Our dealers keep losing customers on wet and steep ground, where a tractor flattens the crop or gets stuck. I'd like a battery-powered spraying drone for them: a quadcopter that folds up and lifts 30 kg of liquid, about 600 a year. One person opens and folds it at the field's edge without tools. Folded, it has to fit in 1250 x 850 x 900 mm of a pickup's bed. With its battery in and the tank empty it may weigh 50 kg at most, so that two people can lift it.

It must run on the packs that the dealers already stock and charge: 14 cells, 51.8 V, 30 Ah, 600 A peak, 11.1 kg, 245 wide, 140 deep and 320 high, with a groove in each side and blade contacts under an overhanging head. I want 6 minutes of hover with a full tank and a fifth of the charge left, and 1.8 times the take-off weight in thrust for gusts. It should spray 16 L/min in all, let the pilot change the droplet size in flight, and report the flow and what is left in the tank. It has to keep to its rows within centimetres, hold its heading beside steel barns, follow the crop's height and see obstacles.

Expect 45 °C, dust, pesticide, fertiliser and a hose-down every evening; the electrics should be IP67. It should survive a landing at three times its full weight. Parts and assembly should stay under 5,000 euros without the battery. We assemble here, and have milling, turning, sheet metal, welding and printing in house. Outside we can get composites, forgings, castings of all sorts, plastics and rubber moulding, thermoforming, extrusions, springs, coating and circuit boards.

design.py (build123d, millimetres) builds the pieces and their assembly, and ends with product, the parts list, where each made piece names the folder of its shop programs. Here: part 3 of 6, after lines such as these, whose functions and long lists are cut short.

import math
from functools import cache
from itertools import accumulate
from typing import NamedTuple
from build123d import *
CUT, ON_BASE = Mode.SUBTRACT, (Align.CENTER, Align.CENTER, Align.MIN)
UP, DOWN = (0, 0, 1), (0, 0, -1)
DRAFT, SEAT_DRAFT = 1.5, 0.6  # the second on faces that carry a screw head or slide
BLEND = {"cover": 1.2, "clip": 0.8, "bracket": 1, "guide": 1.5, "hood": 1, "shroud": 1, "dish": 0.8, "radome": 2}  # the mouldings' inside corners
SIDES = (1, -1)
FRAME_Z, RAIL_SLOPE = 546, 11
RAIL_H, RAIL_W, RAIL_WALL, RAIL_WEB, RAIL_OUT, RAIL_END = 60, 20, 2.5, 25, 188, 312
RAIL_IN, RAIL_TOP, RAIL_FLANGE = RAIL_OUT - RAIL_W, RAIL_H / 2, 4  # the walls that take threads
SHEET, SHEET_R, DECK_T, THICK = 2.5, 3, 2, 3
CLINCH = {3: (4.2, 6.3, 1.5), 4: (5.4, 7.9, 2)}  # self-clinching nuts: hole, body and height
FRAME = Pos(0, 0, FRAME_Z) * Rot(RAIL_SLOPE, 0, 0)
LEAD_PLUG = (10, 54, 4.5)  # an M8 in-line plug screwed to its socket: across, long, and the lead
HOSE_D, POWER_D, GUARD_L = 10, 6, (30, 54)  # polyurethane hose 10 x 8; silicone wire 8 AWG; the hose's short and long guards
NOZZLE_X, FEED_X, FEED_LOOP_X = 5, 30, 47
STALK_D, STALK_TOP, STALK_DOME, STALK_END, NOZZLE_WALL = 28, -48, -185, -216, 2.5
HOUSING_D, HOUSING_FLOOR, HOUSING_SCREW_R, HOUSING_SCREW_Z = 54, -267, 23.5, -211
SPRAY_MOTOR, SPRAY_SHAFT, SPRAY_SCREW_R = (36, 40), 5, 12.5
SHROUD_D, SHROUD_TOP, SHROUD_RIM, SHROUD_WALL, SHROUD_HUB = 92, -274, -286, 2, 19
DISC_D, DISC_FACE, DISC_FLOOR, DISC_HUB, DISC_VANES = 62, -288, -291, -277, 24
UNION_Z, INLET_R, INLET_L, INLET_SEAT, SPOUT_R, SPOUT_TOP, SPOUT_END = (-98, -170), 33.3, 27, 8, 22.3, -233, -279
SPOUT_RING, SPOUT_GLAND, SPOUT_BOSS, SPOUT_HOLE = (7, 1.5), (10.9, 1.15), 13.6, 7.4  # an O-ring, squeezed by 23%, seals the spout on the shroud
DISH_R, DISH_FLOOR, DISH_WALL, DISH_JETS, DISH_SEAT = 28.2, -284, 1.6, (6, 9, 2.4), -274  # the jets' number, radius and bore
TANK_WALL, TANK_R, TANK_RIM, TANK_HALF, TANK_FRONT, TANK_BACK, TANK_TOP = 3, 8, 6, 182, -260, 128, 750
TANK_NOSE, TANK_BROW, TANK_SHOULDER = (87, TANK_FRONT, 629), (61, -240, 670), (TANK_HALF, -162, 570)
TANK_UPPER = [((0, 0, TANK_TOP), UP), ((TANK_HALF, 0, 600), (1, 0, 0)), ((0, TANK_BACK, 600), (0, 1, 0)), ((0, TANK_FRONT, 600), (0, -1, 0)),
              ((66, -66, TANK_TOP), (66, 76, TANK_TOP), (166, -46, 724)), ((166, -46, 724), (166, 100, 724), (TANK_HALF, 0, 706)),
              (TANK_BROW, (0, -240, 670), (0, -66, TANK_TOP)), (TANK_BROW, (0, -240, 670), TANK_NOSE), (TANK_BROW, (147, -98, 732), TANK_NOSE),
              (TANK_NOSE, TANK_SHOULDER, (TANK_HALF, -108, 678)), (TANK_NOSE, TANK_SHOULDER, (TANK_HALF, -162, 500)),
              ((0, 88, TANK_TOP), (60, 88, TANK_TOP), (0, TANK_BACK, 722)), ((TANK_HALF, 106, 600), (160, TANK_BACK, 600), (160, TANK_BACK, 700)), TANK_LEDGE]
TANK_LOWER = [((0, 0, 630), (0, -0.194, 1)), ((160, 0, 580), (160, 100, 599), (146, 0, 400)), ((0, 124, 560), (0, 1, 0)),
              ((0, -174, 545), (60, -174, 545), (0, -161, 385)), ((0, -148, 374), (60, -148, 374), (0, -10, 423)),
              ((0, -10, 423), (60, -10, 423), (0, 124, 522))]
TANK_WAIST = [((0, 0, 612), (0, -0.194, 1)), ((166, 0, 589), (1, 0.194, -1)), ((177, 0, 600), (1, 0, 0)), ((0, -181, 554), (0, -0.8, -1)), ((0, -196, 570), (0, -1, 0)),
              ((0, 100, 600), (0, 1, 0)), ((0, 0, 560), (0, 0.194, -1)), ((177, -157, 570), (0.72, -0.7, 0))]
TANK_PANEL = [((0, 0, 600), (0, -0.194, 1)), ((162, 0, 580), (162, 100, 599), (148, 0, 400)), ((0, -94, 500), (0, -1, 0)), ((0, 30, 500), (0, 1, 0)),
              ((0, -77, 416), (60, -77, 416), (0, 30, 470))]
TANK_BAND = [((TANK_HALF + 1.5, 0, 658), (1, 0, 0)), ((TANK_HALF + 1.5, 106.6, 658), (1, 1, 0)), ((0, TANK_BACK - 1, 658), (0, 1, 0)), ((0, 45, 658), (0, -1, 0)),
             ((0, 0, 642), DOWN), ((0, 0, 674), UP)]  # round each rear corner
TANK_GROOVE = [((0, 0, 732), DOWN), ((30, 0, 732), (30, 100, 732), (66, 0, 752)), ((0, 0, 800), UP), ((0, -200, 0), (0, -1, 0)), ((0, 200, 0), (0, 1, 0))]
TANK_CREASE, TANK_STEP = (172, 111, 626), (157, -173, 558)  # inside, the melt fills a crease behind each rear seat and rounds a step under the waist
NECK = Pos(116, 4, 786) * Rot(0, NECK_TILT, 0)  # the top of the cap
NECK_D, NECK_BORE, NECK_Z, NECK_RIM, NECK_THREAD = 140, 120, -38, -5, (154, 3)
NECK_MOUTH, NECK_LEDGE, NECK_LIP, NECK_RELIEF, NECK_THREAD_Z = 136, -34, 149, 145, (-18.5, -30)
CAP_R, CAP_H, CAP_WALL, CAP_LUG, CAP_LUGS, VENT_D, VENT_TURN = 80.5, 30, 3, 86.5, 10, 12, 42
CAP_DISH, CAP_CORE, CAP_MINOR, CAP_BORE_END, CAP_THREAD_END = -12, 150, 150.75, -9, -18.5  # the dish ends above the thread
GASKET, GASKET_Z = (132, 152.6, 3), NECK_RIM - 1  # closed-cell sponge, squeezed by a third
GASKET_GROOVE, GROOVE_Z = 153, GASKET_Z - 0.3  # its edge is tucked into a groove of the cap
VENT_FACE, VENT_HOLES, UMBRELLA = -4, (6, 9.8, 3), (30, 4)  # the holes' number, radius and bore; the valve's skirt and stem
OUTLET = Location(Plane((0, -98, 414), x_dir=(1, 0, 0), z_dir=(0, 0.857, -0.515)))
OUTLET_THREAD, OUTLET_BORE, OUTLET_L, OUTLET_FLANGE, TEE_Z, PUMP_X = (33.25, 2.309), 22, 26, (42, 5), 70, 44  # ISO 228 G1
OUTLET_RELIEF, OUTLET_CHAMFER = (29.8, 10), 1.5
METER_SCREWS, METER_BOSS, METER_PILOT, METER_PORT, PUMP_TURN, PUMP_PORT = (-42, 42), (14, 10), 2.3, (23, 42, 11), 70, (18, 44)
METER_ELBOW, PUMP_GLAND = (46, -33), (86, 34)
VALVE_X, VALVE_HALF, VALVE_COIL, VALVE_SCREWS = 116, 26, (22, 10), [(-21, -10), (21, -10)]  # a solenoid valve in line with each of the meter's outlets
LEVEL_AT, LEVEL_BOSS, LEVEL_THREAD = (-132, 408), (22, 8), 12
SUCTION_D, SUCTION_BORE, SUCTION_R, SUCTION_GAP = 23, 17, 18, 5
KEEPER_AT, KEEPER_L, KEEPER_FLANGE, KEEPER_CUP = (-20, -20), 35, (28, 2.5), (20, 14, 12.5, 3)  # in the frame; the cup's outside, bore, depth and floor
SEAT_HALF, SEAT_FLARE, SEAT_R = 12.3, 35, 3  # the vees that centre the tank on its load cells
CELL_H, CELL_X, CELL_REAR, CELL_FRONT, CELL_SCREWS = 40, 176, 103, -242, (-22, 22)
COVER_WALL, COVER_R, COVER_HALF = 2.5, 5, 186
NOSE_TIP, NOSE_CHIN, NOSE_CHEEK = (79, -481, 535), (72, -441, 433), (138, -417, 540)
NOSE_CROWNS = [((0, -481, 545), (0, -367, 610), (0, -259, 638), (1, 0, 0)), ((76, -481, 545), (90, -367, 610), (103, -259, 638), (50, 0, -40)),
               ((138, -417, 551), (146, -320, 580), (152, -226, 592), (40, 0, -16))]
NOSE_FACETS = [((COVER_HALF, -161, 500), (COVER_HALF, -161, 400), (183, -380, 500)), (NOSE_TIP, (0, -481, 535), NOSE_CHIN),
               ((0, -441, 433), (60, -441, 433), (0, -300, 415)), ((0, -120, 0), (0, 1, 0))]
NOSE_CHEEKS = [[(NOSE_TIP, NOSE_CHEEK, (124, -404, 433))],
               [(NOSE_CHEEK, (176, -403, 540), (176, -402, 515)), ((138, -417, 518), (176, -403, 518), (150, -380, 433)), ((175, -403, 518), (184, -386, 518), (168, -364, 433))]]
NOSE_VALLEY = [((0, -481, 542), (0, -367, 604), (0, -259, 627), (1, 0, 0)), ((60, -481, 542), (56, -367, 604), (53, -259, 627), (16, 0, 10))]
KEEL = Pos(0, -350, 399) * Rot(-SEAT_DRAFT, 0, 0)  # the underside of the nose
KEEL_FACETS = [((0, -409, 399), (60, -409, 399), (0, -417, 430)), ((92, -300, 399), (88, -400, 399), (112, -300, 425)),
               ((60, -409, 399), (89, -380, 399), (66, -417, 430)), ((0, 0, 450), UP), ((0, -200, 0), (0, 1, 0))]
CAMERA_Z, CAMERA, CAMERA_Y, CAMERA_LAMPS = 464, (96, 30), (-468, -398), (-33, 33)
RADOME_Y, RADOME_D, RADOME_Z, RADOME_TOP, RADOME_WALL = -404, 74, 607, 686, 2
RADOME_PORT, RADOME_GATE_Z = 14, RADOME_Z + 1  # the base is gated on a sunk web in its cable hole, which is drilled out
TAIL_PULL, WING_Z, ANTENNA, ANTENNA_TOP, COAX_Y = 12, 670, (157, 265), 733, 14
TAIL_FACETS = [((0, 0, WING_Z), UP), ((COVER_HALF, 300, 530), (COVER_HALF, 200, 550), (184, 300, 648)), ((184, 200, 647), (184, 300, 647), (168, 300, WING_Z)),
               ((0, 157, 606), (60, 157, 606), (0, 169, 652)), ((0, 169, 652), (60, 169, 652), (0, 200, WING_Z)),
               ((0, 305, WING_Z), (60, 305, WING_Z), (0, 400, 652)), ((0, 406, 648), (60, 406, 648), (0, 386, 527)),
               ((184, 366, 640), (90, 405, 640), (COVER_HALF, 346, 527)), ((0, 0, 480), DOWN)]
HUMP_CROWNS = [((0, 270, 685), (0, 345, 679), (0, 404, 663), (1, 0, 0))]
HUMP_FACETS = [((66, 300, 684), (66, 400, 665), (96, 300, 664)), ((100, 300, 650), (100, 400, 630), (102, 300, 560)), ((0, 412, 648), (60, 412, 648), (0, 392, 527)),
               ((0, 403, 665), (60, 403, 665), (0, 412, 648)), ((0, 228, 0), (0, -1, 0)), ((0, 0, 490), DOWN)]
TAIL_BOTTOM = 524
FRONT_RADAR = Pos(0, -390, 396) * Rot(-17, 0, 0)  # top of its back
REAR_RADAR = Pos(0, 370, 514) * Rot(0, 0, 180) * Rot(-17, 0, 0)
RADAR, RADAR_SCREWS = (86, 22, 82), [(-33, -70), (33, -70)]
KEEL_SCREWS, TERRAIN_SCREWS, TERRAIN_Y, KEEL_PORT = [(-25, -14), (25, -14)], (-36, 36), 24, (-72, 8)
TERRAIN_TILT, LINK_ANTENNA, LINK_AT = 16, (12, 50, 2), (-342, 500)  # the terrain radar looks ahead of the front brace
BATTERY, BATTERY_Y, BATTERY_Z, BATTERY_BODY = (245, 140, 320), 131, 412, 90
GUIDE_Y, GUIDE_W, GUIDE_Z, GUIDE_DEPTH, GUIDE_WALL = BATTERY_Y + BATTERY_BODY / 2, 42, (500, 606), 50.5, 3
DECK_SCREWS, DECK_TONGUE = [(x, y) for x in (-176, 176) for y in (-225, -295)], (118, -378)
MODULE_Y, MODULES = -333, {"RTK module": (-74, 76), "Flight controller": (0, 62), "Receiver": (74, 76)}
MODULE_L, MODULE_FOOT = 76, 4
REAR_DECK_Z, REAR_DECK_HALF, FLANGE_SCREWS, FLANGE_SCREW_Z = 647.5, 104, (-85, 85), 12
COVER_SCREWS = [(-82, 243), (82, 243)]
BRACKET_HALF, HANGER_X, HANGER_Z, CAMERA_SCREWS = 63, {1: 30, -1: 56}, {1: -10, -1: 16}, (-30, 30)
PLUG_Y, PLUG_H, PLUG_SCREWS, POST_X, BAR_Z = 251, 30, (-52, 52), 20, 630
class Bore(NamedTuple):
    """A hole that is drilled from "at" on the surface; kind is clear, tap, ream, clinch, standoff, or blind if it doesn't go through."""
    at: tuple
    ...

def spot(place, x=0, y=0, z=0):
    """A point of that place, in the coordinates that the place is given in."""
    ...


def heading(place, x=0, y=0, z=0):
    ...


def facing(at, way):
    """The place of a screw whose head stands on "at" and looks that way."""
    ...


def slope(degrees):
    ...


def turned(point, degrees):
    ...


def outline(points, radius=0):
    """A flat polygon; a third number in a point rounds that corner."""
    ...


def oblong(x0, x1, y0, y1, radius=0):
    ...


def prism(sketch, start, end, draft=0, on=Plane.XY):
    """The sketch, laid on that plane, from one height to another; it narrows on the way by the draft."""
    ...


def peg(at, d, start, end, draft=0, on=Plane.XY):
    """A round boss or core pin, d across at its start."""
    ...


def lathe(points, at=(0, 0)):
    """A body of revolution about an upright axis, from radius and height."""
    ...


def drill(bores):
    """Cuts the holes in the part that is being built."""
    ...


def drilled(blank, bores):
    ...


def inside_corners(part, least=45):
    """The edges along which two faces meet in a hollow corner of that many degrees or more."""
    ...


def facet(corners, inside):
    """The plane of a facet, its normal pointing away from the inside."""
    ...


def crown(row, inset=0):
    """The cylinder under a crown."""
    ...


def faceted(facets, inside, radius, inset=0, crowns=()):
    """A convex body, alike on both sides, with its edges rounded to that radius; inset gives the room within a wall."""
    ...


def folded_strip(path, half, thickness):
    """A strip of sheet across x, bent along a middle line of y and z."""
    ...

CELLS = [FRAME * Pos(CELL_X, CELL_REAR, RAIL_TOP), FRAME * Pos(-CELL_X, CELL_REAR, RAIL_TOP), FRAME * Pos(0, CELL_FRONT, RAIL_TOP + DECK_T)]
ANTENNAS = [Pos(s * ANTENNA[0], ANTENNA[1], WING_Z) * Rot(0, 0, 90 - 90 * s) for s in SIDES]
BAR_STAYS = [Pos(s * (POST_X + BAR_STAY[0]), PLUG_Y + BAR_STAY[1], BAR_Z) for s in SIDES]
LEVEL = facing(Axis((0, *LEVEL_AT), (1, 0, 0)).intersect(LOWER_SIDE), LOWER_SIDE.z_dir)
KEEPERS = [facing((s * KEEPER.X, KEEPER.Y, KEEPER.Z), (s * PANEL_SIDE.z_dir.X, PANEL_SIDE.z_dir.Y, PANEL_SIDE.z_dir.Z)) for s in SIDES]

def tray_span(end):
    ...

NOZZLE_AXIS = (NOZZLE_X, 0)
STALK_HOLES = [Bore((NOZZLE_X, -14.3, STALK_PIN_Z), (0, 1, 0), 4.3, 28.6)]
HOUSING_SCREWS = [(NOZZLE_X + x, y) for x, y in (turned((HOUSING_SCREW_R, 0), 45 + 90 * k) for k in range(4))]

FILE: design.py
def stalk_body(inset):
    r, foot, out = STALK_D / 2 - inset, HOUSING_D / 2 + 1 - inset, inset > 0
    neck = r + (STALK_TOP - STALK_DOME) * slope(SEAT_DRAFT)
    with BuildPart() as body:
        add(lathe([(0, STALK_TOP + out), (r, STALK_TOP + out), (neck, STALK_DOME - inset * 0.4, 3 + inset), (foot - 0.5, STALK_DOME - 12 - inset * 0.4, 12 - inset), (foot, STALK_END - out), (0, STALK_END - out)], NOZZLE_AXIS))
        for x, y in HOUSING_SCREWS:  # a scallop for each screw
            reach = Pos(NOZZLE_X, 0) * Rot(0, 0, math.degrees(math.atan2(y, x - NOZZLE_X)))
            add(reach * prism(oblong(HOUSING_SCREW_R - 4 - inset * 0.6, 40, -4.4 - inset * 0.8, 4.4 + inset * 0.8, 4), STALK_DOME, STALK_END - 1 if out else HOUSING_SCREW_Z, 1), mode=CUT)
    return body.part


@cache
def stalk_moulding():
    with BuildPart() as stalk:
        add(stalk_body(0))
        add(stalk_body(NOZZLE_WALL), mode=CUT)
        add([peg(p, 3.2, STALK_END, HOUSING_SCREW_Z) for p in HOUSING_SCREWS], mode=CUT)
    return stalk.part


def make_nozzle_stalk():
    return drilled(stalk_moulding(), STALK_HOLES)


SPRAY_SCREWS = [(NOZZLE_X, s * SPRAY_SCREW_R) for s in SIDES]
INLET, SPOUT = (NOZZLE_X + INLET_R, 0), (NOZZLE_X + SPOUT_R, 0)
HOUSING_BOTTOM = HOUSING_FLOOR - 3
FEED_HOLES = [Bore((INLET[0] + 2.3, 0, STALK_END), tuple(Vector(-1, 0, -1.6).normalized()), 4.2, 24.5)]  # from the inlet across to the spout


def housing_room():
    r = HOUSING_D / 2 - NOZZLE_WALL
    with BuildPart() as room:
        add(lathe([(0, STALK_END), (r + 0.6, STALK_END), (r - 0.2, HOUSING_FLOOR + 7), (r - 5.5, HOUSING_FLOOR), (0, HOUSING_FLOOR)], NOZZLE_AXIS))
        rib = prism(oblong(HOUSING_SCREW_R - 3.3, 40, -3.3, 3.3, 3.2), HOUSING_FLOOR, STALK_END, SEAT_DRAFT)
        add([Pos(*NOZZLE_AXIS) * Rot(0, 0, 45 + 90 * k) * rib for k in range(4)], mode=CUT)
        add(peg(SPOUT, 8, HOUSING_FLOOR, SPOUT_TOP + 6, SEAT_DRAFT), mode=CUT)
    return room.part


@cache
def housing_moulding():
    """The spray motor's cup, with the feed passage in its wall; a short hose is bonded into the inlet, down to a shoulder above the passage."""
    r = HOUSING_D / 2
    with BuildPart() as housing:
        add(lathe([(0, STALK_END), (r + 0.9, STALK_END), (r + 0.6, STALK_END - 21), (r, STALK_END - 22), (r - 0.3, HOUSING_FLOOR + 6), (r - 7, HOUSING_BOTTOM), (0, HOUSING_BOTTOM)], NOZZLE_AXIS))
        add(peg(INLET, HOSE_D + 5, STALK_END, STALK_END - INLET_L, 1))
        add(peg(SPOUT, SPOUT_BOSS + 1.2, STALK_END, SHROUD_TOP, SEAT_DRAFT))
        add(peg(SPOUT, SPOUT_GLAND[0], SHROUD_TOP, SHROUD_TOP + SPOUT_GLAND[1]), mode=CUT)
        add(peg(SPOUT, SPOUT_RING[0] + 0.1, SHROUD_TOP + 2, SPOUT_END, SEAT_DRAFT))
        add(housing_room(), mode=CUT)
        add([peg(INLET, HOSE_D + 0.3, STALK_END, STALK_END - INLET_SEAT, SEAT_DRAFT), peg(INLET, HOSE_D - 0.8, STALK_END, STALK_END - INLET_L + 2.5, SEAT_DRAFT)], mode=CUT)
        add(peg(SPOUT, 5, SPOUT_END, SPOUT_TOP, SEAT_DRAFT), mode=CUT)
        add([peg(p, 2.4, STALK_END, STALK_END - 12, SEAT_DRAFT) for p in HOUSING_SCREWS], mode=CUT)
        add([peg(p, 3.4, HOUSING_BOTTOM, HOUSING_FLOOR) for p in SPRAY_SCREWS], mode=CUT)
        add(peg(NOZZLE_AXIS, 12, HOUSING_BOTTOM, HOUSING_FLOOR), mode=CUT)
    return housing.part


def make_nozzle_housing():
    with BuildPart() as housing:
        add(housing_moulding())
        add([Solid.make_cylinder(b.d / 2, b.depth, Plane(b.at, z_dir=b.along)) for b in FEED_HOLES], mode=CUT)
    return housing.part


def shroud_body(inset=0):
    r, top, under = SHROUD_D / 2, SHROUD_TOP - inset, HOUSING_BOTTOM - inset
    with BuildPart() as body:  # its hub has a flat beside the spout's seal
        add(lathe([(0, under), (SHROUD_HUB - inset, under), (SHROUD_HUB + 0.4 - inset, top), (0, top)], NOZZLE_AXIS))
        add(prism(oblong(-40, SPOUT[0] - SPOUT_BOSS / 2 - 0.4 - inset, -40, 40), top, under, 3), mode=Mode.INTERSECT)
        add(lathe([(0, top), (r - 8 - inset / 2, top), (r - 1.2 * inset, SHROUD_RIM), (0, SHROUD_RIM)], NOZZLE_AXIS))
    return body.part


def make_disc_shroud():
    """Stands still over the disc and keeps the spray off the motor."""
    with BuildPart() as shroud:
        add(shroud_body())
        add(shroud_body(SHROUD_WALL), mode=CUT)
        roof = SHROUD_TOP - SHROUD_WALL
        add(lathe([(DISH_R + 0.1, roof), (DISH_R + 1.6, roof), (DISH_R + 1.5, roof - 1.5), (DISH_R + 0.3, roof - 1.5)], NOZZLE_AXIS))  # centres the dish for welding
        free = (DISH_R + 1, SHROUD_D / 2), (SHROUD_HUB, DISH_R - 1)  # of the dish and of the spout's boss
        fillet([e for e in inside_corners(shroud.part).filter_by(GeomType.CIRCLE) if any(a < e.radius < b for a, b in free)], BLEND["shroud"])
        add([peg(NOZZLE_AXIS, 12, HOUSING_BOTTOM, SHROUD_RIM), peg(SPOUT, SPOUT_HOLE, SHROUD_TOP, SHROUD_RIM)], mode=CUT)
        add([peg(p, 3.4, HOUSING_BOTTOM, SHROUD_RIM) for p in SPRAY_SCREWS], mode=CUT)
    return shroud.part


def dish_screw_wells():
    return [peg(p, 6.3, DISH_FLOOR, DISH_SEAT, SEAT_DRAFT) for p in SPRAY_SCREWS]


def make_feed_dish():
    """Closes a chamber under the shroud, to which its rim, its inner tube and its screw wells are welded by ultrasound.
    The spout fills the chamber, and a ring of jets wets the disc all round its hub."""
    floor, rim, roof, (count, radius, bore) = DISH_FLOOR + DISH_WALL, SHROUD_TOP - SHROUD_WALL, HOUSING_BOTTOM - SHROUD_WALL, DISH_JETS
    with BuildPart() as dish:
        add(lathe([(5.8, DISH_FLOOR), (DISH_R + 0.1, DISH_FLOOR), (DISH_R, rim), (DISH_R - DISH_WALL + 0.2, rim), (DISH_R - DISH_WALL, floor),
                   (7.4, floor), (7.25, roof), (5.95, roof)], NOZZLE_AXIS))
        add([peg(p, 9, floor, roof, SEAT_DRAFT) for p in SPRAY_SCREWS])
        add([prism(oblong(NOZZLE_X - 2.5, NOZZLE_X + 2.5, s * 6.5, s * 9.5), floor, roof, SEAT_DRAFT) for s in SIDES])
        fillet(inside_corners(dish.part), BLEND["dish"])
        add([*dish_screw_wells(), *(peg(p, 3.4, DISH_SEAT, roof) for p in SPRAY_SCREWS)], mode=CUT)
        with Locations(NOZZLE_AXIS):
            with PolarLocations(radius, count):
                add(peg((0, 0), bore, DISH_FLOOR, floor + BLEND["dish"]), mode=CUT)
    return dish.part


def make_spout_ring():
    bore, cord = SPOUT_RING
    with BuildPart() as seal:
        Torus((bore + cord) / 2, cord / 2)
    return seal.part


def make_lead_plug():
    """An in-line plug in its socket, with the ribbed coupling nut between their moulded bodies."""
    d, length, lead = LEAD_PLUG
    half = [(lead / 2, length / 2), (lead / 2 + 0.8, length / 2), (lead / 2 + 1.2, length / 2 - 9), (d / 2 - 0.4, length / 2 - 10), (d / 2 - 0.4, 7), (d / 2 - 1.2, 7), (d / 2 - 1.2, 6)]
    with BuildPart() as plug:
        add(lathe([*half, *((r, -z) for r, z in reversed(half))]))
        with PolarLocations(d / 2 - 0.9, 10):
            Box(1.6, 1.4, 12)
    return plug.part


def shaft_flat(clear=0):
    with BuildSketch() as section:
        with Locations(NOZZLE_AXIS):
            Circle(SPRAY_SHAFT / 2 + clear)
        add(oblong(NOZZLE_X + 2 + clear, 20, -5, 5), mode=CUT)
    return section.sketch


def make_spray_disc():
    """Liquid lands round its hub, runs out between the vanes and leaves the rim as drops."""
    r = DISC_D / 2
    with BuildPart() as disc:
        add(lathe([(1.7, DISC_FLOOR), (r - 3, DISC_FLOOR), (r, DISC_FACE - 0.6), (r, DISC_FACE), (5.2, DISC_FACE), (5, DISC_HUB), (1.7, DISC_HUB)], NOZZLE_AXIS))
        with Locations(NOZZLE_AXIS):
            with PolarLocations(0, DISC_VANES):
                add(prism(oblong(r - 14, r - 0.5, -0.6, 0.6), DISC_FACE, DISC_FACE + 2, 3))
        add(prism(shaft_flat(0.03), DISC_HUB, DISC_HUB - 8), mode=CUT)
    return disc.part


def make_spray_motor():
    d, length = SPRAY_MOTOR
    with BuildPart() as motor:
        add(peg(NOZZLE_AXIS, d, HOUSING_FLOOR, HOUSING_FLOOR + length))
        chamfer(motor.edges().group_by(Axis.Z)[-1], 2)
        add(peg(NOZZLE_AXIS, 18.4, HOUSING_FLOOR + 6, HOUSING_FLOOR + length - 6), mode=CUT)
        add(peg(NOZZLE_AXIS, SPRAY_SHAFT + 0.06, HOUSING_FLOOR, HOUSING_FLOOR + length - 2), mode=CUT)
        add([peg(p, 3, HOUSING_FLOOR, HOUSING_FLOOR + 6) for p in SPRAY_SCREWS], mode=CUT)
    return motor.part


def make_spray_motor_rotor():
    with BuildPart() as rotor:
        add(peg(NOZZLE_AXIS, SPRAY_SHAFT, HOUSING_FLOOR + SPRAY_MOTOR[1] - 2.1, DISC_HUB + 1))
        add(peg(NOZZLE_AXIS, 18, HOUSING_FLOOR + 6.1, HOUSING_FLOOR + SPRAY_MOTOR[1] - 6.1))
        add(prism(shaft_flat(), DISC_HUB + 1, DISC_HUB - 8))
        add(peg(NOZZLE_AXIS, 3, DISC_HUB - 8, DISC_HUB - 0.5), mode=CUT)
    return rotor.part


def make_hose_guard(length):
    half = length // 2
    waves = [(r, z + dz) for z in range(-half, half, 3) for r, dz in ((6.8, 0), (7.75, 0.8), (7.75, 2.2))]
    return lathe([(6, -half), *waves, (6.8, half), (6, half)])


HOSE_GUARD = facing(((FEED_LOOP_X + FEED_X) / 2, 0, -77), (0.5, 0, 1))


def make_hose_union():
    """A straight push-in union with a clip that snaps round the stalk."""
    top, bottom = UNION_Z
    with BuildPart() as union:
        add(lathe([(HOSE_D / 2 + 0.1, top), (6.5, top), (7.5, top - 2), (7.5, top - 11), (6.5, top - 12), (6.5, bottom), (HOSE_D / 2 + 0.1, bottom)], (FEED_X, 0)))
        add(prism(oblong(NOZZLE_X + 8, FEED_X - 5.5, -3, 3), top - 16, bottom))
        add(peg(NOZZLE_AXIS, STALK_D + 5, top - 30, top - 40))
        add(prism(oblong(-30, NOZZLE_X - 6, -30, 30), top, bottom), mode=CUT)
        add(peg(NOZZLE_AXIS, STALK_D + 2 * (STALK_TOP - bottom) * slope(SEAT_DRAFT), bottom, top, SEAT_DRAFT), mode=CUT)
    return union.part


# Tank

def cell_seat(cell, inset):
    """The rear seats locate the tank fore and aft, the front one sideways; so its length is free to vary."""
    pad, lean = spot(cell, z=CELL_H - 10) + (0, 0, 10), math.radians(SEAT_FLARE)
    inward = -math.copysign(1, pad.X)
    if cell is CELLS[2]:
        flanks, walls = [(1, 0, 0), (-1, 0, 0)], [((0, -1, 0), 40), ((0, 1, 0), 32), ((1, 0, 0), 28), ((-1, 0, 0), 28)]
    else:
        flanks, walls = [(0, 1, 0), (0, -1, 0), (inward, 0, 0)], [((0, -1, 0), 40), ((0, 1, 0), 70), ((inward, 0, 0), 16), ((-inward, 0, 0), 44)]
    planes = [Plane(pad + Vector(way) * SEAT_HALF, z_dir=Vector(way) * math.cos(lean) + (0, 0, math.sin(lean))) for way in flanks]
    planes += [Plane(pad + Vector(way) * reach, z_dir=way) for way, reach in [*walls, (UP, 0), (DOWN, 90)]]
    seat = Solid.make_box(300, 300, 300, Plane(pad - (150, 150, 150)))
    for plane in planes:
        seat = seat.split(plane.offset(-SEAT_R), Keep.BOTTOM)
    return seat.offset_3d([], SEAT_R + inset, kind=Kind.ARC)


def tank_pockets(inset):
    """Sunk into the tank: the groove on top, the seat over the front load cell and the notch of the outlet."""
    notch = OUTLET * prism(oblong(-60, 60, 6, 120), -28, 28, on=Plane.YZ)
    return [faceted(TANK_GROOVE, (0, 0, 770), TANK_RIM, -inset), cell_seat(CELLS[2], inset), notch.solid().offset_3d([], TANK_RIM + inset, kind=Kind.ARC)]


def tank_neck(inset):
    """Its top leans outward; its wall is upright, as the mould opens."""
    neck = Solid.extrude(NECK * Face(Wire.make_circle(NECK_D / 2 - inset, Plane.XY.offset(NECK_Z - inset))), (0, 0, -45))
    return neck.fillet(TANK_RIM - inset, [neck.edges().sort_by(Axis.Z)[-1]])


@cache
def tank_body(inset=0):
    with BuildPart() as body:
        add(faceted(TANK_UPPER, (0, 0, 680), TANK_R, inset))
        add(faceted(TANK_LOWER, (0, 0, 520), TANK_R, inset))
        add(faceted(TANK_WAIST, (0, 0, 590), TANK_R, inset))
        add(faceted(TANK_PANEL, (0, 0, 520), TANK_R, inset))
        add(faceted(TANK_BAND, (0, 80, 658), TANK_R, inset))
        for pocket in tank_pockets(inset):
            whole = body.part
            add(pocket, mode=CUT)
            fillet(new_edges(whole, pocket, combined=body.part), TANK_RIM - inset)
        add([cell_seat(cell, inset) for cell in CELLS[:2]], mode=CUT)
        add(tank_neck(inset))
        wall = body.faces().filter_by(GeomType.EXTRUSION)
        fillet([e for e in wall.edges() if spot(NECK.inverse(), *e @ 0.5).Z < NECK_Z - 8 and abs((e % 0.5).Z) < 0.9], 1 + inset)
    return body.part


TANK_HOLES = [Bore(tuple(OUTLET.position), tuple(heading(OUTLET, z=-1)), OUTLET_BORE, TANK_WALL), Bore(tuple(LEVEL.position), tuple(heading(LEVEL, z=-1)), LEVEL_THREAD + 0.2, TANK_WALL),
              *(Bore(tuple(cup.position), tuple(heading(cup, z=-1)), KEEPER_CUP[0], TANK_WALL) for cup in KEEPERS)]


def tank_room():
    x, y, z = TANK_CREASE
    with BuildPart() as room:
        add(tank_body(TANK_WALL))
        fillet(room.edges().sort_by_distance(TANK_STEP)[0], TANK_WALL)
        for side in SIDES:
            crease = room.edges().sort_by_distance((side * x, y, z))[0]
            add(Solid.make_cylinder(2.7, crease.length + 6, Plane(crease @ 0 - (crease % 0) * 3, z_dir=crease % 0)), mode=CUT)
    return room.part


def make_tank():
    with BuildPart() as tank:
        add(tank_body())
        add(tank_room(), mode=CUT)
        add(NECK * peg((0, 0), NECK_BORE - 0.08, NECK_Z + 1, NECK_Z - TANK_WALL - 1), mode=CUT)  # the wall springs back behind the hole saw
        drill(TANK_HOLES)
    return tank.part


def neck_profile():
    """From the rim, which seals, down to the thread."""
    r, start = NECK_THREAD[0] / 2, NECK_THREAD_Z[0]
    return [(NECK_LIP / 2 - 1, NECK_RIM), (NECK_LIP / 2, NECK_RIM - 1), (NECK_LIP / 2, start), (r, start - r + NECK_LIP / 2)]


def make_neck_ring():
    """Spin-welded on the tank, so that its thread can be turned."""
    end = NECK_THREAD_Z[1]
    return lathe([*neck_profile(), (NECK_THREAD[0] / 2, end), (NECK_RELIEF / 2, end), (NECK_RELIEF / 2, NECK_Z), (NECK_BORE / 2, NECK_Z),
                  (NECK_BORE / 2, NECK_LEDGE), (NECK_MOUTH / 2, NECK_LEDGE), (NECK_MOUTH / 2, NECK_RIM)])


def make_outlet_spigot():
    """Spin-welded over the outlet."""
    (flange, thick), (relief, end), r = OUTLET_FLANGE, OUTLET_RELIEF, OUTLET_THREAD[0] / 2
    return lathe([(OUTLET_BORE / 2, 0), (flange / 2, 0), (flange / 2, thick), (relief / 2, thick), (relief / 2, end), (r, end), (r, OUTLET_L - OUTLET_CHAMFER),
                  (r - OUTLET_CHAMFER, OUTLET_L), (OUTLET_BORE / 2, OUTLET_L)])


def make_meter_boss():
    """Spin-welded on the tank's wall, so that no screw goes through it."""
    d, height = METER_BOSS
    return lathe([(METER_PILOT / 2, 0), (d / 2, 0), (d / 2, height - 1), (d / 2 - 1, height), (METER_PILOT / 2, height)])


def make_sensor_boss():
    """Spin-welded on the tank's wall, and tapped for the level sensor."""
    (d, height), r = LEVEL_BOSS, LEVEL_THREAD / 2
    return lathe([(r, 0), (d / 2, 0), (d / 2, height - 1), (d / 2 - 1, height), (r, height)])


def keeper_profile():
    """From the closed end out to the flange."""
    (d, _, depth, floor), (flange, thick) = KEEPER_CUP, KEEPER_FLANGE
    r = d / 2 - 0.1
    return [(r - 1, -depth - floor), (r, 1 - depth - floor), (r, 0), (flange / 2, 0), (flange / 2, thick)]


def make_keeper_cup():
    """A closed cup that reaches into the tank; its flange is spin-welded on the wall."""
    _, bore, depth, floor = KEEPER_CUP
    return lathe([(0, -depth - floor), *keeper_profile(), (bore / 2, KEEPER_FLANGE[1]), (bore / 2, -depth), (0, -depth)])


def make_suction_elbow():
    """Pushed in through the spigot, whose bore squeezes it; it draws from the floor of the sump, well below the level sensor."""
    floor = Plane(OUTLET.inverse() * facet(TANK_LOWER[4], (0, 0, 520)).offset(-TANK_WALL - SUCTION_GAP).location)
    with BuildPart() as elbow:
        with BuildLine() as path:
            FilletPolyline((0, 0, 14), (0, 0, -SUCTION_R - 4), (0, 70, -SUCTION_R - 4), radius=SUCTION_R)
        with BuildSketch(Plane.XY.offset(14)):
            Circle(SUCTION_D / 2)
            Circle(SUCTION_BORE / 2, mode=CUT)
        sweep(path=path.line)
        split(bisect_by=floor, keep=Keep.BOTTOM)
    return elbow.part


def cap_room():
    r, under = CAP_CORE / 2, CAP_DISH - CAP_WALL
    with BuildPart() as room:
        add(lathe([(0, -CAP_H), (r + 0.3, -CAP_H), (r, -CAP_WALL), (57, -CAP_WALL), (43, under), (19.6, under), (19.2, VENT_FACE - CAP_WALL), (0, VENT_FACE - CAP_WALL)]))
        with PolarLocations(0, CAP_LUGS):
            add(prism(oblong(CAP_R - 1.5, CAP_LUG - 2.6, -8, 8, 1), -CAP_H, -8, 1))
    return room.part


def cap_moulding():
    with BuildPart() as cap:
        add(lathe([(VENT_D / 2, VENT_FACE), (22, VENT_FACE, 1.5), (22.6, CAP_DISH), (41.5, CAP_DISH), (55.5, 0), (CAP_R - 1.6, 0, 2), (CAP_R - 1, -CAP_H), (VENT_D / 2, -CAP_H)]))
        lug = prism(outline([(CAP_R - 5, -14), (CAP_LUG, -10, 2), (CAP_LUG, 10, 2), (CAP_R - 5, 14)]), -CAP_H, -5, DRAFT)
        with PolarLocations(0, CAP_LUGS):
            add(lug)
        add(cap_room(), mode=CUT)
        count, radius, bore = VENT_HOLES
        with PolarLocations(radius, count):
            add(peg((0, 0), bore, VENT_FACE, VENT_FACE - CAP_WALL), mode=CUT)
    return cap.part


def make_filler_cap():
    with BuildPart() as cap:
        add(cap_moulding())
        add(Pos(0, 0, -CAP_H) * ring(CAP_CORE - 2, CAP_MINOR, CAP_H + CAP_BORE_END), mode=CUT)
        add([peg((0, 0), NECK_THREAD[0], -CAP_H, CAP_THREAD_END), Pos(0, 0, GROOVE_Z) * ring(CAP_CORE - 2, GASKET_GROOVE, GASKET[2])], mode=CUT)
    return cap.part


def make_cap_gasket():
    with BuildPart() as gasket:
        with BuildSketch(Plane.XY.offset(GASKET_Z)):
            Circle(GASKET[1] / 2)
            Circle(GASKET[0] / 2, mode=CUT)
        extrude(amount=GASKET[2])
    return gasket.part


PLUG_END = VENT_FACE - CAP_WALL - 2
VENT_STRAP = [(8, -1.5), (14, -1.5), (30, 0.2), (CAP_R + 0.4, 0.2), (CAP_R + 2, -CAP_H + 2)]

def make_vent_plug():
    """A rubber breather on a strap that lies over the cap's rim. Air comes in under its head to the cap's ring of holes; its stem seals, and carries the valve."""
    (x, z), roof, under = VENT_STRAP[-1], VENT_STRAP[0][1], VENT_FACE - CAP_WALL
    _, radius, bore = VENT_HOLES
    with BuildPart() as plug:
        add(lathe([(0, PLUG_END), (VENT_D / 2 - 0.2, PLUG_END), (VENT_D / 2 + 0.6, under - 0.2), (VENT_D / 2 + 0.15, under), (VENT_D / 2 + 0.15, VENT_FACE), (13, VENT_FACE), (12.8, 1, 1), (0, 1)]))
        add(Pos(0, 0, VENT_FACE) * ring(2 * radius - bore - 1, 2 * radius + bore, roof - VENT_FACE), mode=CUT)
        add([prism(oblong(-3.5, 3.5, s * radius, s * 14), VENT_FACE, roof) for s in SIDES], mode=CUT)
        add(peg((0, 0), UMBRELLA[1], PLUG_END, roof - 1), mode=CUT)
        add(prism(outline([*VENT_STRAP, (x + 2, z), (CAP_R + 2.3, 2.2, 3), (30, 2.2), (14, 0.5), (8, 0.5)]), -7, 7, on=Plane.XZ))
    return plug.part


def make_vent_valve():
    """An umbrella under the cap's holes: it lets air in at 5 mbar, and nothing out. Its rim is drawn 0.3 into the cap, on which it presses."""
    r, stem, seat = UMBRELLA[0] / 2, UMBRELLA[1] / 2 + 0.2, VENT_FACE - CAP_WALL + 0.3
    return lathe([(0, VENT_FACE + 0.5), (stem - 0.6, VENT_FACE + 0.5), (stem, VENT_FACE - 0.5), (stem, PLUG_END), (8, PLUG_END), (r - 0.8, seat), (r, seat), (r, seat - 0.6),
                  (8.3, PLUG_END - 1), (0, PLUG_END - 1.5)])


def make_filler_strainer():
    r, z = NECK_BORE / 2 - 0.5, NECK_LEDGE
    return lathe([(0, z - 62), (r - 18, z - 62), (r - 1, z - 5), (r, z), (r + 7.5, z), (r + 7.5, z + 2), (r - 1, z + 2), (r - 2, z - 5), (r - 18.8, z - 61), (0, z - 61)])


def ribbed_nut(d, start, end, on):
    with BuildSketch() as section:
        Circle(d / 2 - 1.5)
        with PolarLocations(d / 2 - 2, 14):
            Rectangle(4, 4)
    return prism(section.sketch, start, end, on=on)


def make_outlet_tee():
    """A union tee with a strainer cap; z runs out of the tank."""
    thread, across = OUTLET_THREAD[0], Plane.YZ.shift_origin((0, 0, TEE_Z))
    with BuildPart() as tee:
        add([peg((0, 0), 32, OUTLET_L, TEE_Z + 22), peg((0, 0), 32, -PUMP_X + 10, PUMP_X - 10, on=across)])
        add([ribbed_nut(46, OUTLET_L - 16, OUTLET_L + 5, Plane.XY), ribbed_nut(42, TEE_Z + 20, TEE_Z + 34, Plane.XY)])
        add([ribbed_nut(46, s * (PUMP_X - 20), s * (PUMP_X - 1), across) for s in SIDES])
        add([peg((0, 0), thread, 0, OUTLET_L), peg((0, 0), OUTLET_BORE, OUTLET_L, TEE_Z + 26), peg((0, 0), OUTLET_BORE, -PUMP_X, PUMP_X, on=across)], mode=CUT)
        add([peg((0, 0), thread, s * (PUMP_X - 15), s * PUMP_X, on=across) for s in SIDES], mode=CUT)
    return tee.part


PUMP_SCREWS = [Plane.YZ.offset(102).location * Pos(*turned((25.4, 0), 60 * k)) for k in range(6)]


def make_pump():
    """x runs from the inlet to the motor's end; the outlet points along z. It stands high, where it vents the chamber, with no elbow."""
    with BuildPart() as pump:
        add(Rot(0, 90, 0) * lathe([(0, -15), (OUTLET_THREAD[0] / 2, -15), (OUTLET_THREAD[0] / 2, 0), (20, 0), (29, 5), (29, 34), (23, 35), (23, 92), (24.5, 92), (24.5, 100), (21, 103), (0, 103)]))
        with Locations(Plane.YZ.offset(30)):
            with PolarLocations(28, 6, 30):
                Cylinder(4, 8)
        add([Rot(0, 90, 0) * lathe([(22, x), (25, x), (25, x + 1.5), (22, x + 1.5)]) for x in range(42, 90, 6)])
        with Locations(*PUMP_SCREWS):  # the end cover's ears and seam, and the lead's gland
            Cylinder(3.6, 8, align=(Align.CENTER, Align.CENTER, Align.MAX))
            add(peg((0, 0), 5.7, 0, 3), mode=CUT)
            add(peg((0, 0), 3, 0, -7), mode=CUT)
        add(Plane.YZ.offset(102) * ring(37, 39, 1), mode=CUT)
        add([peg((PUMP_GLAND[0], 0), d, -20, -reach) for d, reach in ((10, PUMP_GLAND[1] - 6), (7, PUMP_GLAND[1]))])
        add(peg((PUMP_PORT[0], 0), 17, 20, PUMP_PORT[1]))
        add([peg((0, 0), 20, -15, 10, on=Plane.YZ), peg((0, 0), 46, 9, 26, on=Plane.YZ), peg((0, 0), 24.2, 26, 80, on=Plane.YZ), peg((PUMP_PORT[0], 0), HOSE_D + 0.2, 20, PUMP_PORT[1])], mode=CUT)
    return pump.part


def make_pump_impeller():
    with BuildPart() as impeller:
        add([peg((0, 0), 24, 24, 79.9, on=Plane.YZ), peg((0, 0), 42, 22.5, 25.9, on=Plane.YZ)])
        with Locations(Plane.YZ.offset(17)):
            with PolarLocations(13, 6):
                Box(14, 2, 12, rotation=(0, 0, 30))
    return impeller.part


def make_flowmeter():
    """Two channels side by side along y; each leaves by an elbow to its side."""
    z, (x, y, rise) = METER_BOSS[1], METER_PORT
    with BuildPart() as meter:
        add(prism(oblong(-33, 33, -27, 27, 5), 1, 21))
        chamfer(meter.edges().group_by(Axis.Z)[-1], 2)
        add(prism(oblong(-49, 49, -7, 7, 6), z, z + 3))
        add([peg((s * x, rise), 18, -y, y, on=Plane.XZ) for s in SIDES])
        add([peg((METER_ELBOW[1], rise), 16, s * x, s * METER_ELBOW[0], on=Plane.YZ) for s in SIDES])
        add([peg((s * x, rise), HOSE_D + 0.2, -y, y - 2, on=Plane.XZ) for s in SIDES], mode=CUT)
        add([peg((METER_ELBOW[1], rise), HOSE_D + 0.1, s * x, s * METER_ELBOW[0], on=Plane.YZ) for s in SIDES], mode=CUT)
        add([peg((ear, 0), 3.2, z, z + 3) for ear in METER_SCREWS], mode=CUT)
    return meter.part


def make_solenoid_valve():
    """In the meter's coordinates: its ports lie along x, and its coil along the tank's wall."""
    z, y, rise, (coil, end) = METER_BOSS[1], METER_ELBOW[1], METER_PORT[2], VALVE_COIL
    with BuildPart() as valve:
        add(prism(oblong(-14, 14, y - 11, y + 11, 4), 2, coil + 2))
        add(peg((y, rise), 16, -VALVE_HALF, VALVE_HALF, on=Plane.YZ))
        add([peg((y, rise), 18, s * (VALVE_HALF - 4), s * (VALVE_HALF - 2), on=Plane.YZ) for s in SIDES])  # the release rings
        add(peg((0, coil / 2 + 2), coil - 1, -y - 10, -end, on=Plane.XZ))
        (x0, ear), (x1, _) = VALVE_SCREWS
        add(prism(oblong(x0 - 6, x1 + 6, ear - 6, ear + 6, 5), z, z + 3))
        add([peg((y, rise), 6.5, -VALVE_HALF, VALVE_HALF, on=Plane.YZ), *(peg((y, rise), HOSE_D + 0.1, s * VALVE_HALF, s * 10, on=Plane.YZ) for s in SIDES)], mode=CUT)
        add([peg(p, 3.2, z, z + 3) for p in VALVE_SCREWS], mode=CUT)
    return valve.part


def make_level_sensor():
    with BuildPart() as sensor:
        with BuildSketch():
            RegularPolygon(13, 6)
        extrude(amount=5)
        add([peg((0, 0), 13, 5, 10), peg((0, 0), LEVEL_THREAD, 0, -8), peg((0, 0), 9, -8, -50)])
    return sensor.part


def make_load_cell():
    with BuildPart() as cell:
        add(prism(oblong(-12, 12, -27, 27, 4), 0, 4))
        add(prism(oblong(-12, 12, -16, 16, 4), 4, CELL_H - 16))
        add(peg((0, 0), 12, CELL_H - 16, CELL_H - 10))
        add(Pos(0, 0, CELL_H - 10) * Rot(-RAIL_SLOPE, 0, 0) * lathe([(0, -2), (5, -2), (11, 5), (11, 10, 1), (0, 10)]))  # the swivel pad lies level
        add([peg((0, y), 4.5, 0, 4) for y in CELL_SCREWS], mode=CUT)
    return cell.part


# Covers

@cache
def nose_body(inset=0):
    """The nose as a solid, before it is cut to the tank and the frame."""
    keel_floor = (tuple(KEEL.position), tuple(heading(KEEL, z=-1)))
    with BuildPart() as valley:
        add(prism(oblong(-85, 85, -490, -200), 520, 680))
        add([crown(NOSE_VALLEY[0], inset), *(crown([(s * x, y, z) for x, y, z in NOSE_VALLEY[1]], inset) for s in SIDES)], mode=CUT)
    with BuildPart() as nose:
        for flank, cheeks in zip(NOSE_CROWNS[1:], NOSE_CHEEKS):
            add(faceted(NOSE_FACETS + cheeks, (0, -300, 500), COVER_R, inset, (NOSE_CROWNS[0], flank)))
        add(faceted([keel_floor, *KEEL_FACETS], (0, -300, 425), COVER_R, inset))
        add(valley.part, mode=CUT)
    return nose.part


def nose_cuts():
    """Room for the tank, and for the rails and the tray; the last is the camera's window."""
    (x, y, _), (half, back, _) = TANK_NOSE, TANK_SHOULDER
    bay = outline([(-x - 2, y - 4), (x + 2, y - 4), (half + 3, back - 3), (260, back - 2.5), (260, 0), (-260, 0), (-260, back - 2.5), (-half - 3, back - 3)])
    frame = outline([(-RAIL_END - 3, -200), (-RAIL_END - 3, RAIL_TOP + 0.5), (0, RAIL_TOP + 0.5), (0, -200)])
    window = prism(Pos(0, CAMERA_Z) * oblong(-CAMERA[0] / 2 - 1.5, CAMERA[0] / 2 + 1.5, -CAMERA[1] / 2 - 1.5, CAMERA[1] / 2 + 1.5, 14), 490, 425, SEAT_DRAFT, Plane.XZ)
    return [prism(bay, 500, 720), FRAME * prism(frame, -260, 260, on=Plane.YZ), window]


RADAR_FEET = [(x, RADOME_Y) for x in (-20, 20)]  # their screws are reached from inside the nose
NOSE_HOLES = [*(Bore(tuple(spot(KEEL, x, y)), tuple(heading(KEEL, z=1)), 4.5, COVER_WALL) for x, y in [*KEEL_SCREWS, *((x, TERRAIN_Y) for x in TERRAIN_SCREWS)]),
              *(Bore((*p, 592), DOWN, d, 12) for p, d in (((0, RADOME_Y), RADOME_PORT), *((foot, 7) for foot in RADAR_FEET))),
              Bore(tuple(spot(KEEL, *KEEL_PORT)), tuple(heading(KEEL, z=1)), 16, COVER_WALL)]


def nose_moulding():
    with BuildPart() as cover:
        add(nose_body())
        add(nose_body(COVER_WALL), mode=CUT)
        add(nose_cuts(), mode=CUT)
        fillet([e for e in inside_corners(cover.part) if e.center().Z < NOSE_CHIN[2] or e.center().Y < NOSE_TIP[1] + COVER_R], BLEND["cover"])  # round the keel, and behind the tip
    return cover.part


def make_nose_cover():
    return drilled(nose_moulding(), NOSE_HOLES)


def radome_base_room():
    with BuildPart() as room:
        add(peg((0, RADOME_Y), RADOME_D + 6, 545, RADOME_Z - 1, 6))
        fillet(room.edges().sort_by(Axis.Z)[-1], BLEND["radome"])
    return room.part


RADOME_HOLES = [Bore((0, RADOME_Y, RADOME_Z + 2), DOWN, RADOME_PORT, 3)]


def radome_base_moulding():
    with BuildPart() as base:
        add(peg((0, RADOME_Y), RADOME_D + 11, 545, RADOME_Z, 6))
        add(peg((0, RADOME_Y), RADOME_D - 2 * RADOME_WALL - 3, RADOME_Z - 1, RADOME_Z + 2))
        add(radome_base_room(), mode=CUT)
        add(nose_body(), mode=CUT)
        add(peg((0, RADOME_Y), RADOME_PORT - 1, RADOME_Z + 2, RADOME_GATE_Z, 15), mode=CUT)
        add([peg(p, 3.4, RADOME_Z - 2, RADOME_Z + 3) for p in RADAR_FEET], mode=CUT)
    return base.part


def make_radome_base():
    return drilled(radome_base_moulding(), RADOME_HOLES)


def make_radome():
    r, w, z = RADOME_D / 2, RADOME_WALL, RADOME_Z
    return lathe([(r - w - 1, z), (r + 1, z), (r + 0.9, z + 10), (r - 0.3, z + 12), (r - 1, RADOME_TOP, 3), (0, RADOME_TOP), (0, RADOME_TOP - w), (r - 1 - w - 0.8, RADOME_TOP - w, 1)], (0, RADOME_Y))


def make_scanning_radar():
    z, flange = RADOME_Z + 2, RADOME_D / 2 - RADOME_WALL - 1.15
    with BuildPart() as radar:
        add(lathe([(0, z), (flange, z), (flange, z + 5), (30, z + 5), (30, z + 16), (27, z + 18), (27, z + 66, 4), (0, z + 66)], (0, RADOME_Y)))
        add([peg(p, 3, z, z + 8) for p in RADAR_FEET], mode=CUT)
    return radar.part


def along_pull(y, z):
    """A level plane, tipped about that line into the way the rear cover's mould opens."""
    return Plane(Pos(0, y, z) * Rot(-TAIL_PULL, 0, 0) * Pos(0, -y, 0))


@cache
def tail_body(inset=0):
    with BuildPart() as panel:
        plan = outline([(-33 - inset, 250 - inset), (33 + inset, 250 - inset), (50 + inset, 372 + inset), (-50 - inset, 372 + inset)], 3 + inset)
        add(prism(plan, -30, 20, on=along_pull(340, 679)))
        add(crown(HUMP_CROWNS[0], 2 + inset), mode=CUT)
    with BuildPart() as tail:
        add(faceted(TAIL_FACETS, (0, 280, 600), COVER_R, inset))
        add(faceted(HUMP_FACETS, (0, 320, 600), COVER_R, inset, HUMP_CROWNS))
        add(panel.part, mode=CUT)
    return tail.part


def tail_cuts():
    """Room for the frame and the battery. Each widens downward, along the way the mould opens."""
    a, b = (tuple(spot(FRAME, 0, y, RAIL_TOP + 0.5))[1:] for y in (100, RAIL_END + 3))
    under = outline([a, b, (326, TAIL_BOTTOM), (460, TAIL_BOTTOM), (460, 400), (a[0], 400)])
    half, back = BATTERY[0] / 2 + 3, BATTERY_Y + BATTERY_BODY - 2
    bay = outline([(-half, 60), (half, 60), (half, back, 6), (92, back), (70, back + 48, 8), (-70, back + 48, 8), (-92, back), (-half, back, 6)])
    return [prism(under, -260, 260, on=Plane.YZ), prism(bay, -30, 130, SEAT_DRAFT, along_pull(back, 600))]


TAIL_HOLES = [Bore((s * ANTENNA[0], ANTENNA[1] + y, WING_Z), DOWN, d, COVER_WALL) for s in SIDES for y, d in ((0, 4.5), (COAX_Y, 10))]
TAIL_HOLES += [Bore((*p, REAR_DECK_Z + COVER_WALL), DOWN, 4.5, COVER_WALL) for p in COVER_SCREWS]


def tail_wells(inset=0):
    """Beside the battery's head two wells reach down to the deck, for the cover's screws."""
    wells = [prism(oblong(x - 8.5 + inset, x + 8.5 - inset, y - 15 + inset, y + 8.5 - inset, 5 - inset), 50, -5, 1, along_pull(y, REAR_DECK_Z)) for x, y in COVER_SCREWS]
    return [well.split(Plane.XY.offset(REAR_DECK_Z + inset)) for well in wells]


def tail_moulding():
    with BuildPart() as cover:
        add(tail_body())
        fillet([e for e in inside_corners(cover.part) if e.center().Z < HUMP_FACETS[1][1][2]], BLEND["cover"])  # the crease on each side of the hump
        add(tail_body(COVER_WALL), mode=CUT)
        add(tail_cuts(), mode=CUT)
        fillet([e for e in inside_corners(cover.part) if abs(e.center().X) < 55], BLEND["cover"])  # round the sunk panel
        add([well & tail_body() for well in tail_wells()])
        add(tail_wells(COVER_WALL), mode=CUT)
    return cover.part


def make_rear_cover():
    return drilled(tail_moulding(), TAIL_HOLES)


def antenna_body(inset=0):
    top, step = ANTENNA_TOP - WING_Z - inset, 16 - inset
    return lathe([(0, -20), (27.3 - inset, -20), (26.5 - inset, step, 2.5 - inset), (22.5 - inset, step + 1.5), (19 - inset, top, 3 - inset), (0, top)])


def make_antenna_housing():
    with BuildPart() as housing:
        add(antenna_body())
        add(antenna_body(RADOME_WALL), mode=CUT)
        add(ANTENNAS[0].inverse() * tail_body(), mode=CUT)
    return housing.part


def make_antenna():
    return lathe([(0, -10), (2, -10), (2, 0), (7, 0), (7, 8), (14, 10), (14, 56, 4), (0, 56)])


def make_link_antenna():
    width, length, thick = LINK_ANTENNA
    return prism(oblong(-length / 2, length / 2, -width / 2, width / 2, 2), 0, thick)


CAMERA_FACE = Plane((0, CAMERA_Y[0] + 6, CAMERA_Z), x_dir=(1, 0, 0), z_dir=(0, -1, -0.36))


def make_camera_lamp():
    """A clear dome on the floor of its reflector."""
    return lathe([(0, -5), (7, -5), (7, 0, 4.5), (0, 0)])


def make_camera():
    """A camera between two lamps; it looks a little downward."""
    (width, height), back, face = CAMERA, CAMERA_Y[1], CAMERA_FACE
    with BuildPart() as camera:
        add(prism(Pos(0, CAMERA_Z) * oblong(-width / 2, width / 2, -height / 2, height / 2, 13), -back, 490, on=Plane.XZ))
        split(bisect_by=face, keep=Keep.BOTTOM)
        add(prism(oblong(-20, 20, -11, 14, 3), -2, 4, on=face))
        add(peg((0, 0), 16, 3, 15, on=face))
        add([peg((0, 0), 10, 13.5, 16, on=face), *(peg((x, 0), 22, 1, -5, 30, face) for x in CAMERA_LAMPS)], mode=CUT)
        add([peg((x, CAMERA_Z), 4, -back, 10 - back, on=Plane.XZ) for x in CAMERA_SCREWS], mode=CUT)
    return camera.part


def make_radar():
    width, thick, height = RADAR
    with BuildPart() as radar:
        add(prism(outline([(-width / 2, -4), (width / 2, -4), (width / 2, 12 - height), (width / 2 - 6, -height), (6 - width / 2, -height), (-width / 2, 12 - height)], 1.5), 0, thick, on=Plane.XZ))
        drill([Bore((x, -thick, z), (0, 1, 0), 3.4, thick, sink=6.72) for x, z in RADAR_SCREWS])
    return radar.part


def make_terrain_radar():
    with BuildPart() as radar:
        add(prism(oblong(-28, 28, TERRAIN_Y - 22, TERRAIN_Y + 22, 4), 0, -20))
        split(bisect_by=Plane(Pos(0, TERRAIN_Y, -12) * Rot(-TERRAIN_TILT, 0, 0)), keep=Keep.TOP)
        add(prism(oblong(-43, 43, TERRAIN_Y - 7, TERRAIN_Y + 7, 6), 0, -3))
        add([peg((x, TERRAIN_Y), 4.5, 0, -3) for x in TERRAIN_SCREWS], mode=CUT)
    return radar.part



def side_of(place, y=0, z=0):
    return tuple(spot(place, 0, y, z))[1:]


def meeting(a, b, c, d):
    """Where the line through a and b crosses the line through c and d."""
    p, q, way, other = Vector(a), Vector(c), Vector(b) - Vector(a), Vector(d) - Vector(c)
    return tuple(p + way * ((q - p).cross(other).Z / way.cross(other).Z))[:2]


def through(place, x, y, z, way, d, depth, kind="clear"):
    return Bore(tuple(spot(place, x, y, z)), tuple(heading(place, *way)), d, depth, kind)


def hanger_holes(end):
    return [through(FRAME, s * HANGER_X[end], end * RAIL_END, HANGER_Z[end], (0, end, 0), 4.5, THICK) for s in SIDES]


def radar_holes(place):
    return [through(place, x, 0, z, (0, 1, 0), 3, THICK, "tap") for x, z in RADAR_SCREWS]


def brackets():
    half, nut = THICK / 2, CLINCH[4][0]
    hanger = {e: [side_of(FRAME, e * (RAIL_END + half), z) for z in (HANGER_Z[e] + 9, -60)] for e in SIDES}
    floor, below = ([side_of(KEEL, y, z) for y in (0, 10)] for z in (COVER_WALL + half, -half))
    legs = {p: [side_of(place, half, z) for z in (-RADAR[2] + 2, 0)] for p, place in (("front", FRONT_RADAR), ("rear", REAR_RADAR))}
    camera = [(CAMERA_Y[1] + half, z) for z in (CAMERA_Z + 14, 400)]
    shelf, level = [(y, TAIL_BOTTOM - 6) for y in (300, 400)], [(y, REAR_DECK_Z - SHEET / 2) for y in (200, 300)]
    inner = [[side_of(FRAME, y + s * 1.5 * SHEET, z) for z in (0, 50)] for y, s in zip(tray_span(1), SIDES)]
    keel_holes = lambda z, *hole: [through(KEEL, x, y, z, UP, *hole) for x, y in KEEL_SCREWS]
    return {
        "nose": ([hanger[-1][0], meeting(*hanger[-1], *floor), meeting(*floor, *camera), camera[0]], BRACKET_HALF, THICK,
                 hanger_holes(-1) + keel_holes(COVER_WALL, nut, THICK, "clinch") + [through(KEEL, x, TERRAIN_Y, COVER_WALL, UP, nut, THICK, "clinch") for x in TERRAIN_SCREWS]
                 + [Bore((x, CAMERA_Y[1], CAMERA_Z), (0, 1, 0), 4.5, THICK) for x in CAMERA_SCREWS]),
        "front radar": ([side_of(KEEL, 0, -half), meeting(*below, *legs["front"]), legs["front"][0]], RADAR[0] / 2 - 3, THICK, keel_holes(-THICK, 4.5, THICK) + radar_holes(FRONT_RADAR)),
        "rear radar": ([hanger[1][0], meeting(*hanger[1], *shelf), meeting(*shelf, *legs["rear"]), legs["rear"][0]], RADAR[0] / 2 - 3, THICK, hanger_holes(1) + radar_holes(REAR_RADAR)),
        "deck": ([inner[0][0], meeting(*inner[0], *level), meeting(*level, *inner[1]), inner[1][0]], REAR_DECK_HALF, SHEET,
                 [through(FRAME, x, y + s * SHEET, FLANGE_SCREW_Z, (0, s, 0), nut, SHEET, "clinch") for x in FLANGE_SCREWS for y, s in zip(tray_span(1), SIDES)]
                 + [Bore((x, y, REAR_DECK_Z), DOWN, d, SHEET, kind) for x, y, d, kind in
                    [*((*p, nut, "clinch") for p in COVER_SCREWS), *((x, PLUG_Y, nut, "clinch") for x in PLUG_SCREWS), *((s * POST_X, PLUG_Y, 22, "clear") for s in SIDES),
                     *((*tuple(stay.position)[:2], nut, "clinch") for stay in BAR_STAYS)]]),
    }


BRACKETS = brackets()


def make_bracket(name):
    path, half, thickness, holes = BRACKETS[name]
    with BuildPart() as bracket:
        add(folded_strip(path, half, thickness))
        drill(holes)
    return bracket.part


def module_screws(name):
    x, width = MODULES[name]
    return [(x + s * (width / 2 - 8), MODULE_Y + s * (MODULE_L / 2 - 5)) for s in SIDES]


FRONT_DECK_HOLES = [*(Bore((x, y, DECK_T), DOWN, 4.5, DECK_T) for x, y in DECK_SCREWS), *(Bore((0, CELL_FRONT + y, DECK_T), DOWN, CLINCH[4][0], DECK_T, "clinch") for y in CELL_SCREWS),
                    *(Bore((x, y, DECK_T), DOWN, CLINCH[3][0], DECK_T, "clinch") for name in MODULES for x, y in module_screws(name))]


def front_deck_outline():
    (half, tip), (y0, y1), x = DECK_TONGUE, tray_span(-1), RAIL_OUT - 7.5
    with BuildSketch() as flat:
        add(outline([(-x, y1), (x, y1), (x, y0 + 4), (half, y0 + 4), (half, tip), (-half, tip), (-half, y0 + 4), (-x, y0 + 4)], 6))
        with Locations((-100, -260), (100, -260)):
            RectangleRounded(104, 52, 8, mode=CUT)
    return flat.sketch


def make_front_deck():
    with BuildPart() as deck:
        extrude(front_deck_outline(), DECK_T)
        drill(FRONT_DECK_HOLES)
    return deck.part


# Battery and electronics

def make_module(name):
    """A sealed, finned case with two mounting ears."""
    x, width = MODULES[name]
    with BuildPart() as module:
        add(prism(oblong(x - width / 2 + 1, x + width / 2 - 3, MODULE_Y - MODULE_L / 2, MODULE_Y + MODULE_L / 2, 4), 0, MODULE_FOOT))
        add(prism(oblong(x - width / 2 + 1, x + width / 2 - 3, MODULE_Y - MODULE_L / 2 + 10, MODULE_Y + MODULE_L / 2 - 10, 4), 0, 20))
        with Locations((x - 1, MODULE_Y, 21.5)):
            with GridLocations(1, 8, 1, 6):
                Box(width - 14, 3, 3)
        add([peg(p, 3.4, 0, MODULE_FOOT) for p in module_screws(name)], mode=CUT)
    return module.part


def make_battery():
    """Its head overhangs the socket, and the groove in each side slides on a guide."""
    (width, depth, height), y0, z0 = BATTERY, BATTERY_Y, BATTERY_Z
    half, y1, head, top = width / 2, BATTERY_Y + BATTERY_BODY, REAR_DECK_Z + PLUG_H, BATTERY_Z + height - 14
    with BuildPart() as battery:
        add(prism(oblong(-half, half, y0, y1, 6), z0, head))
        add(prism(oblong(-half + 3, half - 3, y0 + 2, y1 - 2, 6), head, top))
        chamfer(battery.edges().group_by(Axis.Z)[-1], 2)
        add([prism(oblong(-half - 1, half + 1, y0 - 1, y1 + 1) - oblong(1 - half, half - 1, y0 + 1, y1 - 1, 5), z, z + 1.5) for z in (z0 + 22, head - 48)], mode=CUT)  # the case's seams
        add(prism(outline([(-80, y1 - 4), (80, y1 - 4), (60, y0 + depth, 6), (-60, y0 + depth, 6)]), head, top - 6))
        for s in SIDES:
            add(prism(oblong(s * (RAIL_IN - GUIDE_DEPTH - 0.5), s * 130, GUIDE_Y - GUIDE_W / 2 - 1.5, GUIDE_Y + GUIDE_W / 2 + 1.5), z0 - 1, GUIDE_Z[1] + GUIDE_DEPTH * slope(1)), mode=CUT)
            add(prism(oblong(s * (half - 6), s * 130, GUIDE_Y - 20, GUIDE_Y + 20), head + 3, top - 6), mode=CUT)
            add(prism(oblong(s * (half - 7), s * (half - 2), GUIDE_Y - 17, GUIDE_Y + 17, 1), head + 4, top - 9))  # a ribbed release button
            add([prism(oblong(s * (half - 7), s * (half - 2.5), GUIDE_Y + y - 1, GUIDE_Y + y + 1), top - 9, top - 6.5) for y in range(-15, 16, 5)])
            add([prism(oblong(s * (half - 5), s * 130, GUIDE_Y + y - 3, GUIDE_Y + y + 3), head + 1, top + 1) for y in (-30, 30)], mode=CUT)
            add(prism(oblong(s * 78, s * 104, GUIDE_Y - 26, GUIDE_Y + 4, 3), top, top + 14))  # the handle's feet
            add(peg((s * 88, GUIDE_Y - 11), 6, top + 12, top + 14), mode=CUT)
            add([prism(oblong(s * (half - 1.5), s * 130, GUIDE_Y + y - 1.5, GUIDE_Y + y + 1.5), z0 + 30, head - 54) for y in (-33, 33)], mode=CUT)
            add(prism(oblong(s * 96, s * 114, y1 - 30, y1 - 8, 2), top - 2, top + 1), mode=CUT)
        add(prism(oblong(-46, 46, y0 + 4, y0 + 17, 2), top - 1.5, top + 1), mode=CUT)  # button and charge lamps
        add(prism(oblong(-30, 30, y1 + 20, y0 + depth - 4, 2), top - 8, top - 2))  # the latch
        add([prism(oblong(-34, 34, PLUG_Y - 7, PLUG_Y + 7), head, head + 12), make_battery_handle()], mode=CUT)
    return battery.part


def make_battery_handle():
    top = BATTERY_Z + BATTERY[2]
    return prism(oblong(-90, 90, GUIDE_Y - 22, GUIDE_Y), top - 7, top - 2)
